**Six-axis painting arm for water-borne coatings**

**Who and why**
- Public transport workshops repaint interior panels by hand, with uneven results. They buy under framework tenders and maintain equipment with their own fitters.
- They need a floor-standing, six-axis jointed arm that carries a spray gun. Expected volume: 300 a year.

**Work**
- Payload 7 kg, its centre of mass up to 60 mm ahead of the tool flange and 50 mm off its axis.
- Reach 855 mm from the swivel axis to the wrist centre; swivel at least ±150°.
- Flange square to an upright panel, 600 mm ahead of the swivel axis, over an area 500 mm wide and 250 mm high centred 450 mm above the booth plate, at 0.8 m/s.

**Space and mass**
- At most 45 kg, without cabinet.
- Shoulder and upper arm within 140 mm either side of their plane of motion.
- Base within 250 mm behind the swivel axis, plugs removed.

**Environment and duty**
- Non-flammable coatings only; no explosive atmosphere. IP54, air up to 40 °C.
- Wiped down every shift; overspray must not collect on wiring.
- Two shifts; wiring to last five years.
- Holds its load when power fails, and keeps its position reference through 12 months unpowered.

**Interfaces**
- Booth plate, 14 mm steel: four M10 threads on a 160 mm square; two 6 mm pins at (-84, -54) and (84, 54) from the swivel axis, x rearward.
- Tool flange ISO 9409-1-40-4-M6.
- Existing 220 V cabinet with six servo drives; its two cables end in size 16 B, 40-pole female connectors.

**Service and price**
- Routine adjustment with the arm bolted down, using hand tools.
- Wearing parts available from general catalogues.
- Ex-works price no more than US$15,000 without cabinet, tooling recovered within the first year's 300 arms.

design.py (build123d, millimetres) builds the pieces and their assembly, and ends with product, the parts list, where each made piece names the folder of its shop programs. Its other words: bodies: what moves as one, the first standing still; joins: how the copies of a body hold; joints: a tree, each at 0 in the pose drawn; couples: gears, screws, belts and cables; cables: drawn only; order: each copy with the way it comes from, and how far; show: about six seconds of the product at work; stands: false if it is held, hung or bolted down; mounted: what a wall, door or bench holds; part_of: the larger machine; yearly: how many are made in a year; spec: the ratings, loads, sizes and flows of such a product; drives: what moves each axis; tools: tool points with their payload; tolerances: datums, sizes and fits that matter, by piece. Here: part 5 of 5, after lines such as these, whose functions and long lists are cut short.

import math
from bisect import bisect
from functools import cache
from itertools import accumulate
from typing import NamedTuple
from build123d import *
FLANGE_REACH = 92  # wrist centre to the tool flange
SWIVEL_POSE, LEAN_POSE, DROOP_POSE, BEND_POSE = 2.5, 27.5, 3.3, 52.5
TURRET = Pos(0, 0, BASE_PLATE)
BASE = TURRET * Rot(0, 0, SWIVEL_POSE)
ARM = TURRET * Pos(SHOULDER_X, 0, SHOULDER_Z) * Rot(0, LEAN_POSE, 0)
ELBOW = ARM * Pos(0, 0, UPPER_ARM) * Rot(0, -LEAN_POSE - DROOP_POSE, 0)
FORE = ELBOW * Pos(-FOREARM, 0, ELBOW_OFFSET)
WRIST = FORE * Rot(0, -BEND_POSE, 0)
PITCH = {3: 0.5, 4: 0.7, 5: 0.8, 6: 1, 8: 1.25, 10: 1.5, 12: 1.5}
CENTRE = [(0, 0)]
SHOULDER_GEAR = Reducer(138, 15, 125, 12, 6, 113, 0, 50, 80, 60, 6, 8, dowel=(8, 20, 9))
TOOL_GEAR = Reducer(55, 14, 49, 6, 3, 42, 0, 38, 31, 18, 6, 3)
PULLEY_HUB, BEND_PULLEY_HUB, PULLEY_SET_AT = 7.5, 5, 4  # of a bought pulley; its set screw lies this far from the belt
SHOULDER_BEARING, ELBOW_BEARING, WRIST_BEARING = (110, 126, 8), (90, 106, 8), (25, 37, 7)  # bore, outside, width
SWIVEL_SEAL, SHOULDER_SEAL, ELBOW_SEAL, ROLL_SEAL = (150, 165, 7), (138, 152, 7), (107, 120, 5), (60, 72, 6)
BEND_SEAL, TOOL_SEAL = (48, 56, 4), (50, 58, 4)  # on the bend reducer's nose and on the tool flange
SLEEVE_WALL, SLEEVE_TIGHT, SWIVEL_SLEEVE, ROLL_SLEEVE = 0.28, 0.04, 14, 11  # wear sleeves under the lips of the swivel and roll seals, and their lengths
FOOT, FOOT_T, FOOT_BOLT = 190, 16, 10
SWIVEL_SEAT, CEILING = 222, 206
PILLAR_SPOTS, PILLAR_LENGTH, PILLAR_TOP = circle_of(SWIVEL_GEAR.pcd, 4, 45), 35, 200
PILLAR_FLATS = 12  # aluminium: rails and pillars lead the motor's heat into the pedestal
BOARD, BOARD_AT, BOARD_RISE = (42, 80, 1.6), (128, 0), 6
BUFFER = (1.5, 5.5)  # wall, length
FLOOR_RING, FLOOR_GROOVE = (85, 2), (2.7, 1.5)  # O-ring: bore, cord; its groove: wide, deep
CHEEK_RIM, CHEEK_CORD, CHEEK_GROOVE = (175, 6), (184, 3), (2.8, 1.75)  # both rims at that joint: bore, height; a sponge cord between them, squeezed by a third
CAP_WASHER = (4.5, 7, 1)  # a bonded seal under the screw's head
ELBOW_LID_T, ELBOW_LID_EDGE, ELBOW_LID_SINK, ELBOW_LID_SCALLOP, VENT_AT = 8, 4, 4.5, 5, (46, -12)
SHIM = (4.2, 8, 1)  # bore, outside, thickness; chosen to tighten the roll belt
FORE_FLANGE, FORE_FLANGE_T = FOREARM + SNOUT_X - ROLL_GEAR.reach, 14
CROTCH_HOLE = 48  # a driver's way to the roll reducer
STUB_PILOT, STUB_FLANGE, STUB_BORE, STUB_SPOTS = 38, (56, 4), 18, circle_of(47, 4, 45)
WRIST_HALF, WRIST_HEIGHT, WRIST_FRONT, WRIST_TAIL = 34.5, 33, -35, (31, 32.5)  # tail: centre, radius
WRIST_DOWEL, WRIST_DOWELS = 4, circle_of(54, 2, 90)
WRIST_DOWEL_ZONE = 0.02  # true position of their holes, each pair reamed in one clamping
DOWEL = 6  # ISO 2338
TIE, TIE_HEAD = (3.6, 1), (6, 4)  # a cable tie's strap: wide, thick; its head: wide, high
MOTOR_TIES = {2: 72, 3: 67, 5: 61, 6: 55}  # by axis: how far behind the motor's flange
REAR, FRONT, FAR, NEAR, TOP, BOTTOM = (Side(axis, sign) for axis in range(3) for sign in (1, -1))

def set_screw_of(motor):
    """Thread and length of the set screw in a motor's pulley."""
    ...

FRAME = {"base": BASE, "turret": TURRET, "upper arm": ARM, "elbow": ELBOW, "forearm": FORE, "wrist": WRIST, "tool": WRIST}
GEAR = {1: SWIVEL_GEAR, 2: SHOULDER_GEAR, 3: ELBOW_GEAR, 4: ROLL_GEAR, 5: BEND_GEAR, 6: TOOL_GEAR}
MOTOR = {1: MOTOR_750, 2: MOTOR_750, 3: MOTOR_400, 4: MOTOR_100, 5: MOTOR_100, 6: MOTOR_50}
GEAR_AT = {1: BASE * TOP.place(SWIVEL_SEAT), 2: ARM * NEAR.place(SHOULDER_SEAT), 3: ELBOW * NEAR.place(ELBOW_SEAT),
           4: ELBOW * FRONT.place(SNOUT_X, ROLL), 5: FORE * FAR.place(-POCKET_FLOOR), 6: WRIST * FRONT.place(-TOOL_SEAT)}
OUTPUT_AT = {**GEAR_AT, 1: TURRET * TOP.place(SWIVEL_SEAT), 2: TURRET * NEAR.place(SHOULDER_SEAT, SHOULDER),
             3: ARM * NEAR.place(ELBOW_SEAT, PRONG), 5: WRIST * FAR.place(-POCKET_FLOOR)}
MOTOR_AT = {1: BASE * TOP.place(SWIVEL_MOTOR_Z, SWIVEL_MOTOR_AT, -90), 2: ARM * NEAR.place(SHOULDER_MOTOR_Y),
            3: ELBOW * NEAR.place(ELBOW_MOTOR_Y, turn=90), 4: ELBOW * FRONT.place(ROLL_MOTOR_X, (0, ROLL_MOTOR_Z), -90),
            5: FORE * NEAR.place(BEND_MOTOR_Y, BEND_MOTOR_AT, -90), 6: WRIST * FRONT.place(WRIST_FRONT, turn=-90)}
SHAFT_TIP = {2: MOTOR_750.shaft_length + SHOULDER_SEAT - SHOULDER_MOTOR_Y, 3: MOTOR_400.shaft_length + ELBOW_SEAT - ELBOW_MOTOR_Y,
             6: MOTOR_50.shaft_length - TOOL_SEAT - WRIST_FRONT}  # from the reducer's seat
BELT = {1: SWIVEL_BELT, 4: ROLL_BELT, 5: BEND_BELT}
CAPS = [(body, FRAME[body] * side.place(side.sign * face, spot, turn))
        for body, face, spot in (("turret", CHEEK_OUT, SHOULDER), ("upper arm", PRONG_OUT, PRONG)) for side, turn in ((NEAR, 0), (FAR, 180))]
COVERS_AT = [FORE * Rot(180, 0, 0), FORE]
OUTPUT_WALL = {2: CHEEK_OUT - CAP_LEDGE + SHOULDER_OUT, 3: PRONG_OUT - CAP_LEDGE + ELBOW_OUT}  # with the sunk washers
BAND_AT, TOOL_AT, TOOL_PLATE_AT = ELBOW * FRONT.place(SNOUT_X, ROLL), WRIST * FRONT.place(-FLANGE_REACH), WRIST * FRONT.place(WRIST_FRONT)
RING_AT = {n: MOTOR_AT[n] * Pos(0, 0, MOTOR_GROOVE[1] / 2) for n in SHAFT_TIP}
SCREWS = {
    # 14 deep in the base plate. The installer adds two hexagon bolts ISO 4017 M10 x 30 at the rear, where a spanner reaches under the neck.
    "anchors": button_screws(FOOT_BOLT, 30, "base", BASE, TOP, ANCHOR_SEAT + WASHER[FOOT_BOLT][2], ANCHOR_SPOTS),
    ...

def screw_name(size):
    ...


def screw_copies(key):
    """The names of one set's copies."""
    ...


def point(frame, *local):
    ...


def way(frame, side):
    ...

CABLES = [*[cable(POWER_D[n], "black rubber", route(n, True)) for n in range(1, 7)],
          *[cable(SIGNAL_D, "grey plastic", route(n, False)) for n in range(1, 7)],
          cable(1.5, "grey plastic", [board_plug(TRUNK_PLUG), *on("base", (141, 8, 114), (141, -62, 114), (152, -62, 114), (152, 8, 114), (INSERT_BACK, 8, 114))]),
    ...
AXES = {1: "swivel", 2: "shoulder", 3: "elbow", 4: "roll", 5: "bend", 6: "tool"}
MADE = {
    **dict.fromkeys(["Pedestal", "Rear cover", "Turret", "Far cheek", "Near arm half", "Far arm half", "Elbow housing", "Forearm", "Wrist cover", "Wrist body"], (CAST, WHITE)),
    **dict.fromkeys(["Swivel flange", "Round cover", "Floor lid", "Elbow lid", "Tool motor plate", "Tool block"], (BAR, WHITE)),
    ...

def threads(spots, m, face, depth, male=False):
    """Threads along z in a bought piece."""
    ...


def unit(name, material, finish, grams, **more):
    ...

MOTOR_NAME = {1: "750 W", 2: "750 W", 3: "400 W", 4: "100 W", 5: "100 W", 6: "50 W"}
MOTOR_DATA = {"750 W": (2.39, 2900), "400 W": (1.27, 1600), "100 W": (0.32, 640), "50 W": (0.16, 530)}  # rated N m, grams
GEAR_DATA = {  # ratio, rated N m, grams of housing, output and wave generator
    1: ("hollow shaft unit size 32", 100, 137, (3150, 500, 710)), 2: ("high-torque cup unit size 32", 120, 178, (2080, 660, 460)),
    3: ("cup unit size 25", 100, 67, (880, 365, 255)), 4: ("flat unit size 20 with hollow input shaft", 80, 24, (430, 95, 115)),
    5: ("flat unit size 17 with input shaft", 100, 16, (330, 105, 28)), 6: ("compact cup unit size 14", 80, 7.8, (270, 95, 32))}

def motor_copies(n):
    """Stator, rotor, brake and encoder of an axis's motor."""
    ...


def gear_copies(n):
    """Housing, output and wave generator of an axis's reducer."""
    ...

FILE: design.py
def drive_pieces(n):
    motor, gear, (torque, grams), (kind, ratio, rated, weight) = MOTOR[n], GEAR[n], MOTOR_DATA[MOTOR_NAME[n]], GEAR_DATA[n]
    servo = f"AC servo motor 220 V {MOTOR_NAME[n]}, {torque} N m, with shaft seal, 24 V brake and 23-bit absolute encoder"
    reducer = f"strain wave reducer, {kind}, {ratio} to 1, {rated} N m, with crossed roller bearing" + ", two reamed holes in the output" * bool(gear.dowel)
    hub = {"threads": threads(gear.hub_spots(), gear.hub_screw, -gear.hub_end, 5.3)} if gear.bore else {}
    entries = [unit(servo, "steel", "dark grey paint", round(0.55 * grams)),
               unit(servo, "steel", "steel", round(0.2 * grams), threads=threads(CENTRE, motor.end_screw, motor.shaft_length, -2.5 * motor.end_screw)),
               unit(servo, "steel", "blackened steel", round(0.2 * grams)), unit(servo, "plastic", "black plastic", round(0.05 * grams)),
               unit(reducer, "alloy steel", "grey steel", weight[0]),
               unit(reducer, "bearing steel", "bright steel", weight[1], threads=threads(gear.output_spots(), gear.output_screw, gear.reach, -gear.thread)),
               unit(reducer, "alloy steel", "bright steel", weight[2], **hub)]
    return {copy.rsplit("-", 1)[0]: entry for copy, entry in zip(motor_copies(n) + gear_copies(n), entries)}


def pulley_piece(n, grams, hub=True):
    belt, r, (m, length) = BELT[n], MOTOR[n].shaft / 2, set_screw_of(MOTOR[n])
    z = -belt.width / 2 - PULLEY_SET_AT if hub else 0
    return unit(f"timing pulley HTD {belt.pitch}M, {belt.driver} teeth, for {belt.width} mm belt, bore {MOTOR[n].shaft} with keyway" + ("" if hub else ", no hub or flanges"), "aluminium", "aluminium", grams,
                threads=[{"male": False, "d": m, "pitch": PITCH[m], "from": [0, r, z], "to": [0, r + length, z]}])


def belt_piece(n, grams):
    belt = BELT[n]
    return unit(f"timing belt HTD {belt.pitch}M, {belt.width} wide, {belt.teeth * belt.pitch} long, {belt.teeth} teeth", "rubber", "black rubber", grams, flexible=True)


def sizes(numbers):
    return " x ".join(f"{v:g}" for v in numbers)


SOCKET = "heavy-duty connector, bulkhead housing size 16 B with flange gasket, two levers and coded 40-pole male (pin) insert, 250 V 10 A"
BOUGHT = {
    **{name: entry for n in AXES for name, entry in drive_pieces(n).items()},
    **{screw_name(screws.size): {"bought": screws.size, "finish": "zinc steel"} for screws in SCREWS.values()},
    screw_name(SCREWS["anchors"].size): {"bought": SCREWS["anchors"].size, "finish": "blackened steel", "hosted": True},  # into the booth's base plate
    "Swivel motor pulley": pulley_piece(1, 90), "Roll motor pulley": pulley_piece(4, 20), "Bend pulley": pulley_piece(5, 12), "Bend input pulley": pulley_piece(5, 6, False),
    "Swivel belt": belt_piece(1, 18), "Roll belt": belt_piece(4, 4), "Bend belt": belt_piece(5, 4),
    **{f"{joint} bearing {part} ring": unit(f"sealed thin section ball bearing {sizes(size)}", "bearing steel", "bright steel", grams)
       for joint, size, grams in (("Shoulder", SHOULDER_BEARING, 65), ("Elbow", ELBOW_BEARING, 55)) for part in ("inner", "outer")},
    "Wrist bearing inner ring": {"bought": "BEARING 6805"}, "Wrist bearing outer ring": {"bought": "BEARING 6805"},  # 2RS: it closes the far side of axis 5
    **{f"{joint} seal": unit(f"rotary shaft seal {sizes(size)}, FKM", "rubber", "black rubber", grams)
       for joint, size, grams in (("Swivel", SWIVEL_SEAL, 45), ("Shoulder", SHOULDER_SEAL, 40), ("Elbow", ELBOW_SEAL, 22), ("Roll", ROLL_SEAL, 13),
                                  ("Bend", BEND_SEAL, 5), ("Tool", TOOL_SEAL, 5))},
    **{f"{joint} wear sleeve": unit(f"shaft wear sleeve {sizes((seal[0], length, SLEEVE_WALL))}, hard stainless steel, plunge ground", "stainless steel", "bright steel", grams)
       for joint, seal, length, grams in (("Swivel", SWIVEL_SEAL, SWIVEL_SLEEVE, 15), ("Roll", ROLL_SEAL, ROLL_SLEEVE, 5))},
    "Floor O-ring": {"bought": f"ORING {FLOOR_RING[0]}x{FLOOR_RING[1]}"},
    **{f"{AXES[n].capitalize()} motor O-ring": {"bought": "ORING {:g}x{:g}".format(*MOTOR[n].ring)} for n in RING_AT},
    "Cheek sealing cord": unit(f"closed-cell FKM sponge cord {CHEEK_CORD[1]} mm, cut to length", "rubber", "black rubber", 0.9),
    **{f"{AXES[n].capitalize()} washer": unit(f"hardened washer ISO 7089 M{GEAR[n].output_screw}, 300 HV", "steel", "zinc steel", grams) for n, grams in ((2, 1.8), (3, 1))},
    **{f"{AXES[n].capitalize()} dowel": unit("hardened dowel pin {} m6 x {}, steel, ISO 8734".format(*GEAR[n].dowel), "steel", "bright steel", grams) for n, grams in ((2, 7.8), (3, 3.5))},
    "Cover O-ring": {"bought": "ORING 104x2"}, "Sealing washer": unit(f"bonded seal M4, {sizes(CAP_WASHER)}, FKM", "steel", "zinc steel", 0.2),
    "Large grease cap": unit(f"NBR sealing plug for a {SHOULDER_GEAR.middle} mm bore", "rubber", "black rubber", 2.7),
    "Small grease cap": unit(f"NBR sealing plug for an {TOOL_GEAR.middle} mm bore", "rubber", "black rubber", 0.4),
    "Socket housing": unit(SOCKET, "aluminium", "#3a3c3e paint", 130), "Socket insert": unit(SOCKET, "plastic", "#4a4a48 plastic", 70),
    "Socket gasket": unit(SOCKET, "rubber", "black rubber", 3),
    "Socket lever": unit(SOCKET, "steel", "#6b7073 paint", 22),
    "Battery holder": unit("battery holder 1 x AA with spring contacts and leads, to 100 C", "plastic", "black plastic", 5),
    "Cell": unit("primary lithium thionyl chloride cell ER14505, 3.6 V, 2.4 Ah, -55 to 85 C", "steel", "steel", 18),
    "Earth terminal": unit("crimp ring terminal M4, 1.5 mm2", "copper", "tin", 1), "Lock washer": unit("serrated lock washer DIN 6798 A 4.3", "steel", "zinc steel", 0.1),
    "Swivel plate washer": {"bought": "ISO7089 M5"}, "Bend plate washer": {"bought": "ISO7089 M4"},
    "Pillar": unit(f"hexagon pillar M5 x {PILLAR_LENGTH}, female both ends, {PILLAR_FLATS} across flats", "aluminium", "aluminium", 11,
                   threads=threads(CENTRE, 5, 0, -14) + threads(CENTRE, 5, -PILLAR_LENGTH, 14)),
    "Standoff": unit(f"hexagon standoff M3 x {BOARD_RISE} + 6, male-female", "brass", "brass", 1.4,
                     threads=threads(CENTRE, 3, 0, -6, True) + threads(CENTRE, 3, BOARD_RISE, 0.7 - BOARD_RISE)),
    "Breather": unit("pressure equalising vent M12 x 1.5", "plastic", "white plastic", 3, threads=threads(CENTRE, 12, 0, -ELBOW_LID_T, True)),
    "Hole plug": unit(f"sealing cap for a {CROTCH_HOLE} mm bore", "rubber", "white rubber", 6),
    "Cable clip": unit("nylon P-clip 8 mm, M4", "nylon", "white plastic", 1),
    **{f"{link} cable tie": unit(f"cable tie {TIE[0]} x {size}, heat-stabilised nylon, 180 N", "pa66", "black plastic", grams, flexible=True)
       for link, size, grams in (("Turret", "150, screw eye M4", 1), ("Shoulder", 370, 1.3), ("Elbow", 300, 1), ("Wrist", 200, 0.7))},
    "Stop buffer": unit(f"polyurethane tube 16 x 13, 90 Shore A, cut {BUFFER[1]} long", "rubber", "black rubber", 0.5),
    "Cable bush": unit(f"nylon snap-in cable bush for an {STUB_BORE} mm hole", "nylon", "black plastic", 1.6),
    "Shim": unit(f"shim ring {sizes(SHIM)}", "steel", "steel", 0.3), "Anchor washer": {"bought": f"ISO7089 M{FOOT_BOLT}", "finish": "blackened steel"},
    "Cheek dowel": {"bought": f"ISO2338 {DOWEL}x16"}, "Arm dowel": {"bought": f"ISO2338 {DOWEL}x16"}, "Wrist dowel": {"bought": f"ISO2338 {WRIST_DOWEL}x10"}}


def copies(name, *numbers):
    return [f"{name}-{k}" for k in numbers]


def firsts(*names):
    return [f"{name}-1" for name in names]


def fixed_parts(n):
    """What of an axis's drive stands still on its link."""
    stator, _, brake, encoder = motor_copies(n)
    return [stator, brake, encoder, gear_copies(n)[0]]


def covers(*numbers):
    return [copy for name in ("Round cover", "Cover bridge", "Cover O-ring", "Sealing washer") for copy in copies(name, *numbers)]


BODIES = {
    "base": firsts("Pedestal"),
    "turret": [*firsts("Swivel flange", "Swivel cable tube", "Swivel seal", "Turret", "Far cheek", "Floor O-ring", "Floor lid", "Shoulder seal", "Shoulder bearing inner ring"),
               *firsts("Shoulder liner", "Turret cable tie", "Stop finger", "Stop buffer", "Cheek sealing cord"), *copies("Shoulder dowel", 1, 2), *copies("Shoulder washer", *range(1, 7)),
               *copies("Cheek dowel", 1, 2), "Earth terminal-2", "Lock washer-2", "Large grease cap-1", *covers(1, 2), gear_copies(1)[1], gear_copies(2)[1]],
    "upper arm": [*firsts("Near arm half", "Far arm half", "Prong gasket", "Prong lid", "Elbow seal", "Shoulder bearing outer ring", "Elbow bearing inner ring"),
                  "Shoulder motor O-ring-1", *copies("Elbow dowel", 1, 2), *copies("Elbow washer", *range(1, 7)),
                  *firsts("Elbow liner", "Shoulder cable tie"), *copies("Arm dowel", 1, 2), *copies("Harness comb", 1, 2), "Large grease cap-2", *covers(3, 4), *fixed_parts(2), gear_copies(3)[1]],
    "elbow": [*firsts("Elbow housing", "Elbow gasket", "Elbow lid", "Breather", "Roll motor bracket", "Roll belt", "Band", "Roll seal", "Elbow bearing outer ring"),
              *firsts("Elbow cable tie", "Elbow motor O-ring"), *copies("Shim", 1, 2), *fixed_parts(3), *fixed_parts(4)],
    "forearm": [*firsts("Forearm", "Roll cable tube", "Hole plug", "Bend motor plate", "Bend belt", "Wrist stub", "Cable clip", "Cable bush", "Wrist bearing inner ring"),
                *firsts("Roll wear sleeve", "Wrist cable tie"),
                *copies("Wrist cover", 1, 2), *copies("Wrist gasket", 1, 2), *copies("Bend plate washer", 1, 2, 3, 4), *fixed_parts(5), gear_copies(4)[1]],
    "wrist": [*firsts("Wrist body", "Tool motor plate", "Tool block", "Wrist bearing outer ring", "Bend seal", "Tool seal", "Tool motor O-ring"),
              *copies("Wrist dowel", 1, 2), "Wrist cable tie-2", *fixed_parts(6), gear_copies(5)[1]],
    "tool": [*firsts("Tool flange", "Small grease cap"), gear_copies(6)[1]],
    "swivel input": [gear_copies(1)[2], "Swivel pulley-1"], "swivel rotor": [motor_copies(1)[1], "Swivel motor pulley-1"],
    "roll input": [gear_copies(4)[2], "Roll pulley-1"], "roll rotor": [motor_copies(4)[1], "Roll motor pulley-1"],
    "bend input": [gear_copies(5)[2], "Bend input pulley-1"], "bend rotor": [motor_copies(5)[1], "Bend pulley-1"],
    **{f"{AXES[n]} rotor": [motor_copies(n)[1], gear_copies(n)[2]] for n in SHAFT_TIP}}
for key, screws in SCREWS.items():
    BODIES[screws.body] += screw_copies(key)

# ---------------------------------------------------------------- motion
ELBOW_POSE = 90 - LEAN_POSE - DROOP_POSE  # between upper arm and forearm
LINKS = list(FRAME)
AXIS_LINE = {1: (TURRET, TOP, SWIVEL_SEAT), 2: (ARM, FAR, 0), 3: (ELBOW, FAR, 0), 4: (FORE, FRONT, FORE_FLANGE), 5: (WRIST, FAR, 0), 6: (WRIST, FRONT, -FLANGE_REACH)}
RANGES = {1: (SWIVEL_POSE - 170, SWIVEL_POSE + 170), 2: (-100 - LEAN_POSE, 75 - LEAN_POSE), 3: (50 - ELBOW_POSE, 230 - ELBOW_POSE),
          4: (-170, 170), 5: (BEND_POSE - 120, BEND_POSE + 120), 6: (-360, 360)}
RATINGS = {1: (137, 300, 190), 2: (175, 350, 225), 3: (65, 157, 270), 4: (17, 40, 270), 5: (16, 37, 337), 6: (6, 18, 420)}  # N m rated, N m peak, degrees a second
CARRIER = {1: "base", 2: "upper arm", 3: "elbow", 4: "elbow", 5: "forearm", 6: "wrist"}  # the link that holds motor and reducer housing
DRIVEN_PULLEY, MOTOR_PULLEY = {1: "Swivel pulley-1", 4: "Roll pulley-1", 5: "Bend input pulley-1"}, {1: "Swivel motor pulley-1", 4: "Roll motor pulley-1", 5: "Bend pulley-1"}
JOINTS, COUPLES = [], []
for n, name in AXES.items():
    frame, side, level = AXIS_LINE[n]
    axis, fast = way(frame, side), f"{name} input" if n in BELT else f"{name} rotor"
    JOINTS.append({"name": name, "type": "hinge", "on": LINKS[n - 1], "moves": LINKS[n], "at": point(frame, side.at((0, 0), level)), "axis": axis,
                   "range": [round(v, 1) for v in RANGES[n]]})
    JOINTS.append({"name": fast, "type": "hinge", "on": CARRIER[n], "moves": fast, "at": point(GEAR_AT[n], 0, 0, 0), "axis": axis})
    COUPLES.append({"follows": fast, "drive": name, "ratio": GEAR_DATA[n][1] * (1 if CARRIER[n] == LINKS[n] else -1), "between": gear_copies(n)[:0:-1], "unit": True})
    if n in BELT:
        JOINTS.append({"name": f"{name} rotor", "type": "hinge", "on": CARRIER[n], "moves": f"{name} rotor", "at": point(MOTOR_AT[n], 0, 0, 0), "axis": axis})
        COUPLES.append({"follows": f"{name} rotor", "drive": fast, "between": [MOTOR_PULLEY[n], DRIVEN_PULLEY[n]], "belt": f"{name.capitalize()} belt-1"})


# ---------------------------------------------------------------- order of assembly
def put(names, frame, side, travel):
    return {"put": [names] if isinstance(names, str) else names, "from": way(frame, side), "travel": travel}


def first(names):
    return {"put": [names] if isinstance(names, str) else names}


def screw_in(key, depth=0):
    """A set of screws, whose seats lie that deep inside what is there."""
    screws = SCREWS[key]
    return put(screw_copies(key), screws.frame, screws.side, int(screws.size.split("x")[1]) + depth + 5)


def group(name, steps, frame, side, travel):
    """Built aside, then put in."""
    return [{"group": name, "steps": steps}, put(f"@{name}", frame, side, travel)]


def motor_on(n):
    seal = [put(f"{AXES[n].capitalize()} motor O-ring-1", MOTOR_AT[n], BOTTOM, 80)] if n in RING_AT else []
    return [*seal, put(motor_copies(n), MOTOR_AT[n], BOTTOM, 150), screw_in(f"motor {n}", MOTOR[n].length)]


def pulley_on(n):
    return [put(MOTOR_PULLEY[n], MOTOR_AT[n], TOP, 40), screw_in(f"set {n}", 10)]


def reducer_on(n):
    cap = {2: "Large grease cap-1", 3: "Large grease cap-2", 6: "Small grease cap-1"}[n]
    steps = [put(gear_copies(n), GEAR_AT[n], TOP, 45)]
    if GEAR[n].dowel:
        # A cup unit comes with its wave generator apart. The dowels are pressed first, over a post that backs the output through the open cup.
        *cup, generator = gear_copies(n)
        dowels = put(copies(f"{AXES[n].capitalize()} dowel", 1, 2), GEAR_AT[n], TOP, 15)
        steps = group(f"{AXES[n]} reducer", [first(cup), dowels, put(generator, GEAR_AT[n], BOTTOM, 30)], GEAR_AT[n], TOP, 45)
    return [*steps, screw_in(f"housing {n}", 35), screw_in(f"end {n}", 30), put(cap, GEAR_AT[n], TOP, 12)]


def output_on(n):
    return [put(copies(f"{AXES[n].capitalize()} washer", *range(1, 7)), OUTPUT_AT[n], TOP, 15), screw_in(f"output {n}", 10)]


def hollow_reducer(n):
    return [first(gear_copies(n)), put(DRIVEN_PULLEY[n], GEAR_AT[n], BOTTOM, 15), screw_in(f"pulley {n}", 5)]


def earth_on(k):
    return [put(f"Earth terminal-{k}", BASE, TOP, 30), put(f"Lock washer-{k}", BASE, TOP, 30), screw_in(f"earth {k}", 15)]


def belt_on(n):
    # An endless belt: slack, it is hung round the motor's flanged pulley first. The reducer's pulley has no flanges and enters it endwise. Slots or shims tighten it
    # That of axis 1 is set through the rear opening, with the arm bolted down: slacken four screws and turn the jack screw.
    # To change it, the motor's plate comes off its rails, and the belt passes over the unplugged harness.
    return {"put": [f"{AXES[n].capitalize()} belt-1"], "in_place": "wound"}


def tie_on(name):
    return {"put": [name], "in_place": "tied"}


def bearing(joint):
    return firsts(f"{joint} bearing inner ring", f"{joint} bearing outer ring")


# The harness goes in while the bottom plate, the rear cover, the elbow lid, the wrist covers and the round covers are still off:
#   1. On the bench it is threaded through both bores of the far arm half, and the combs are screwed down over it.
#   2. As that half goes on, the upper ends are fed into the elbow housing and through the roll reducer, and are tied to motors 2 and 3, with those motors' own leads.
#   3. The lower ends are threaded through the far cheek. A draw cord, laid with the turret's earth wire before the floor lid went on, pulls them
#      through the turret's window and down the swivel tube. The turret's tie is closed in that window, and the cheek goes on.
#   4. From behind and below they are pushed into the hangers and plugged; their crimped contacts click into the inserts. Then base and elbow are closed.
#   5. The four wrist cables pass the roll tube as the forearm goes on. Those of axis 6 are drawn out through the wrist body to their motor, laid in their loop and clipped last.
ORDER = [
    first("Pedestal-1"), put("Swivel wear sleeve-1", BASE, TOP, 20), put(copies("Pillar", 1, 2, 3, 4), BASE, BOTTOM, 210), screw_in("pillars", 6),
    *group("swivel motor", [
        first("Swivel motor plate-1"), *motor_on(1), *pulley_on(1), put(copies("Standoff", 1, 2, 3, 4), BASE, BOTTOM, 15),
        put("Encoder board-1", BASE, BOTTOM, 130), screw_in("board", 10), put("Battery holder-1", BASE, TOP, 30), screw_in("battery", 12),
        put("Cell-1", BASE, TOP, 20), *earth_on(1), put("Jack block-1", BASE, TOP, 15), screw_in("jack block", 5),
        put(copies("Swivel motor rail", 1, 2), BASE, TOP, 30), put(copies("Swivel plate washer", 1, 2, 3, 4), BASE, BOTTOM, 15), screw_in("swivel plate", 5), screw_in("jack", 5),
        put(firsts("Motor cable hanger", "Encoder cable hanger"), BASE, BOTTOM, 15), screw_in("hangers", 5)], BASE, REAR, 200),
    screw_in("rails", 155), belt_on(1),

    *group("swivel reducer", hollow_reducer(1), BASE, TOP, 70), screw_in("housing 1", 15), put("Stop dog-1", BASE, TOP, 20), screw_in("stop dog", 10),
    *group("turret", [
        first("Swivel flange-1"), put("Swivel seal-1", TURRET, BOTTOM, 15), put("Swivel cable tube-1", TURRET, BOTTOM, 55),
        put("Stop finger-1", TURRET, TOP, 25), screw_in("stop finger", 5), put("Stop buffer-1", TURRET, BOTTOM, 40),
        *earth_on(2), put("Turret cable tie-1", TURRET, TOP, 20), screw_in("turret tie", 35), put("Turret-1", TURRET, TOP, 45),
        screw_in("turret", 6), put("Shoulder seal-1", TURRET, FAR, 160), put(copies("Cheek dowel", 1, 2), TURRET, FAR, 65)], TURRET, TOP, 100),
    screw_in("output 1", 50), *group("floor lid", [first("Floor lid-1"), put("Floor O-ring-1", TURRET, BOTTOM, 10)], TURRET, TOP, 200), screw_in("floor lid", 10),
    *group("near arm half", [
        first("Near arm half-1"), *motor_on(2), *reducer_on(2), put("Elbow seal-1", ARM, FAR, 60), put(copies("Arm dowel", 1, 2), ARM, FAR, 15)], ARM, FAR, 200),
    *output_on(2),
    *group("elbow", [
        first("Elbow housing-1"), *motor_on(3), *reducer_on(3),
        *group("roll reducer", hollow_reducer(4), ELBOW, FRONT, 55), screw_in("housing 4", 15), put(copies("Shim", 1, 2), ELBOW, BOTTOM, 30),
        *group("roll motor", [first("Roll motor bracket-1"), *motor_on(4), *pulley_on(4)], ELBOW, BOTTOM, 50), screw_in("bracket", 20), belt_on(4),
        put("Band-1", ELBOW, FRONT, 30), screw_in("band", 15), put("Roll seal-1", ELBOW, FRONT, 12)], ELBOW, FAR, 180),
    *output_on(3),
    *group("far arm half", [
        first("Far arm half-1"), put(bearing("Elbow"), ARM, NEAR, 50), put("Elbow liner-1", ARM, NEAR, 60),
        put(copies("Harness comb", 1, 2), ARM, NEAR, 55), screw_in("comb 1", 30), screw_in("comb 2", 40),
        put("Prong gasket-1", ARM, NEAR, 55), put("Prong lid-1", ARM, NEAR, 55), screw_in("prong lid", 5)], ARM, FAR, 110),
    screw_in("arm halves", 50), tie_on("Shoulder cable tie-1"), tie_on("Elbow cable tie-1"),
    {"group": "far cheek", "steps": [first("Far cheek-1"), put(bearing("Shoulder"), TURRET, NEAR, 15), put("Shoulder liner-1", TURRET, NEAR, 25), screw_in("cheek plugs"),
                                     put("Cheek sealing cord-1", TURRET, BOTTOM, 10)]},
    {"put": ["@far cheek"], "path": [[0, 9, 0], [0, 0, 1.5], [0, 66, 0]]},  # brought in high, set down on its greased cord and pushed home
    screw_in("far cheek", 35),
    put("Bottom gasket-1", BASE, BOTTOM, 15), put("Bottom plate-1", BASE, BOTTOM, 15), screw_in("bottom plate", 5), put("Rear gasket-1", BASE, REAR, 35),
    *group("rear cover", [
        first("Rear cover-1"), put(copies("Socket plate", 1, 2), BASE, REAR, 10), screw_in("socket plates", 3), put(copies("Socket gasket", 1, 2), BASE, REAR, 10),
        *[put([f"Socket housing-{k}", f"Socket insert-{k}", *copies("Socket lever", 2 * k - 1, 2 * k)], BASE, REAR, 50) for k in (1, 2)],
        screw_in("sockets", 40)], BASE, REAR, 40),
    screw_in("rear cover top", 40), screw_in("rear cover", 15),
    put("Elbow gasket-1", ELBOW, BOTTOM, 10), put("Elbow lid-1", ELBOW, BOTTOM, 10), screw_in("elbow lid", 3), put("Breather-1", ELBOW, BOTTOM, 12),
    *group("forearm", [first("Forearm-1"), put("Roll wear sleeve-1", FORE, REAR, 15), put("Roll cable tube-1", FORE, REAR, 25)], FORE, FRONT, 100),
    screw_in("output 4", 310), put("Hole plug-1", FORE, FRONT, 125),
    *group("bend motor", [first("Bend motor plate-1"), *motor_on(5), *pulley_on(5)], FORE, NEAR, 125),
    put(copies("Bend plate washer", 1, 2, 3, 4), FORE, NEAR, 30), screw_in("bend plate", 20), tie_on("Wrist cable tie-1"),
    *group("wrist body", [first("Wrist body-1"), put("Bend seal-1", WRIST, NEAR, 10)], FORE, FRONT, 110),
    *group("bend reducer", [first(gear_copies(5)), put(DRIVEN_PULLEY[5], FORE, NEAR, 25), screw_in("set 5 input", 10)], FORE, NEAR, 35),
    screw_in("housing 5", 15), screw_in("output 5", 80), belt_on(5),
    *group("wrist stub", [first("Wrist stub-1"), put(bearing("Wrist"), FORE, NEAR, 12)], FORE, FAR, 35), screw_in("stub", 10),
    put("Cable bush-1", FORE, FAR, 30), put(copies("Wrist dowel", 1, 2), WRIST, FRONT, 15),
    *group("tool drive", [first("Tool motor plate-1"), *motor_on(6), *reducer_on(6), tie_on("Wrist cable tie-2")], WRIST, FRONT, 95),
    *group("tool block", [first("Tool block-1"), put("Tool seal-1", WRIST, FRONT, 15)], WRIST, FRONT, 50), screw_in("tool block", 25),
    put("Tool flange-1", WRIST, FRONT, 20), screw_in("output 6", 10),
    put("Cable clip-1", FORE, FAR, 20), screw_in("clip", 10),
    *[step for k, at in enumerate(COVERS_AT, 1) for step in (put(f"Wrist gasket-{k}", at, FAR, 20), put(f"Wrist cover-{k}", at, FAR, 20), screw_in(f"wrist cover {k}", 8))],
    *[step for k, (_, at) in enumerate(CAPS, 1) for step in (
        put(f"Cover bridge-{k}", at, TOP, 15), screw_in(f"bridge {k}", 5),
        *group(f"round cover {k}", [first(f"Round cover-{k}"), put(f"Cover O-ring-{k}", at, BOTTOM, 10)], at, TOP, 15),
        put(f"Sealing washer-{k}", at, TOP, 10), screw_in(f"round cover {k}", 5))],
    put(copies("Anchor washer", 1, 2), BASE, TOP, 15), screw_in("anchors", 5)]

PRESSED = [("Swivel cable tube-1", "Swivel flange-1"), ("Roll cable tube-1", "Forearm-1"), ("Hole plug-1", "Forearm-1"),
           ("Large grease cap-1", gear_copies(2)[1]), ("Large grease cap-2", gear_copies(3)[1]), ("Small grease cap-1", gear_copies(6)[1]),
           ("Swivel seal-1", "Swivel flange-1"), ("Shoulder seal-1", "Turret-1"), ("Elbow seal-1", "Near arm half-1"), ("Roll seal-1", "Band-1"),
           ("Bend seal-1", "Wrist body-1"), ("Tool seal-1", "Tool block-1"), ("Stop buffer-1", "Stop finger-1"),
           *[(dowel, gear_copies(n)[1]) for n in OUTPUT_WALL for dowel in copies(f"{AXES[n].capitalize()} dowel", 1, 2)],
           ("Shoulder bearing inner ring-1", "Far cheek-1"), ("Elbow bearing inner ring-1", "Far arm half-1"), ("Wrist bearing inner ring-1", "Wrist stub-1"),
           ("Swivel wear sleeve-1", "Pedestal-1"), ("Roll wear sleeve-1", "Forearm-1"), *[(dowel, "Wrist body-1") for dowel in copies("Wrist dowel", 1, 2)],
           *[(dowel, "Turret-1") for dowel in copies("Cheek dowel", 1, 2)], *[(dowel, "Near arm half-1") for dowel in copies("Arm dowel", 1, 2)]]

TIED = [(tie, motor_copies(n)[2]) for tie, n in zip(("Shoulder cable tie-1", "Elbow cable tie-1", *copies("Wrist cable tie", 1, 2)), MOTOR_TIES)]
SNAPPED = [("Cable bush-1", "Wrist stub-1"), ("Shoulder liner-1", "Far cheek-1"), ("Elbow liner-1", "Far arm half-1"), ("Cell-1", "Battery holder-1")]
SEALED = [("Turret-1", "Swivel flange-1"), ("Far cheek-1", "Turret-1"), ("Far arm half-1", "Near arm half-1"), ("Band-1", "Elbow housing-1"),
          ("Tool motor plate-1", "Wrist body-1"), ("Tool block-1", "Tool motor plate-1"), ("Wrist stub-1", "Forearm-1"), (gear_copies(2)[0], "Near arm half-1"), (gear_copies(3)[0], "Elbow housing-1"),
          (gear_copies(5)[0], "Forearm-1"), (gear_copies(6)[0], "Tool motor plate-1"), ("Tool flange-1", gear_copies(6)[1]),
          *[(plate, "Rear cover-1") for plate in copies("Socket plate", 1, 2)]]

# Three spray strokes, 560 long and 150 apart, across an upright panel. At each stroke's ends and middle the tool is square to the panel, 600 ahead of axis 1.
STROKES = [((29, -55, 27, 46, 94, -38), (0, -47, 14, 0, 89, 0)), ((29, -67, 20, 36, 108, -22), (0, -60, 8, 0, 109, 0)), ((29, -83, 22, 31, 120, -13), (0, -79, 9, 0, 125, 0))]
POSES = []
for k, (end, middle) in enumerate(STROKES):
    other_end = [-angle if n in (1, 4, 6) else angle for n, angle in zip(AXES, end)]
    POSES += [end, middle, other_end] if k % 2 else [other_end, middle, end]
POSES.append([0] * len(AXES))

product = {
    "name": "Six-axis painting robot arm for water-borne, non-flammable coatings",
    "yearly": 300,
    "pieces": {**{name: {"folder": name.lower().replace(" ", "_"), "material": material, "finish": finish} for name, (material, finish) in MADE.items()}, **BOUGHT},
    "bodies": BODIES,
    "joins": [[a, b, how] for how, pairs in (("press", PRESSED), ("snap", SNAPPED), ("tie", TIED), ("glue", SEALED)) for a, b in pairs],
    "tolerances": {name: {"features": [{"at": point(face, *spot, 2), "d": WRIST_DOWEL, "size": "H7", "position": WRIST_DOWEL_ZONE} for spot in WRIST_DOWELS]}
                   for name, face in (("Wrist body", REAR.place(WRIST_FRONT)), ("Tool motor plate", TOP.place(0)))},
    "joints": JOINTS,
    "couples": COUPLES,
    "drives": [{"joint": AXES[n], "by": motor_copies(n)[:2], "rated": rated, "peak": peak, "speed": speed, "brake": True} for n, (rated, peak, speed) in RATINGS.items()],
    "tools": [{"on": "Tool flange-1", "at": point(TOOL_AT, 0, 0, 0), "payload_kg": 7}],
    "cables": CABLES,
    "order": ORDER,
    "show": [{"move": dict(zip(AXES.values(), pose)), "seconds": 1.1 if pose in (POSES[0], POSES[-1]) else 0.5} for pose in POSES],
    "stands": False,
    "part_of": "paint booth",  # a whole machine, bolted to the booth's base plate; the user adds gun, hoses and cabinet
    "mounted": ["Pedestal-1"],
    "spec": {"grams": 38000, "volts": 220, "ip": 54, "mates": [["Pedestal-1", "holes 160"], ["Tool flange-1", "PCD 40"]]},
}
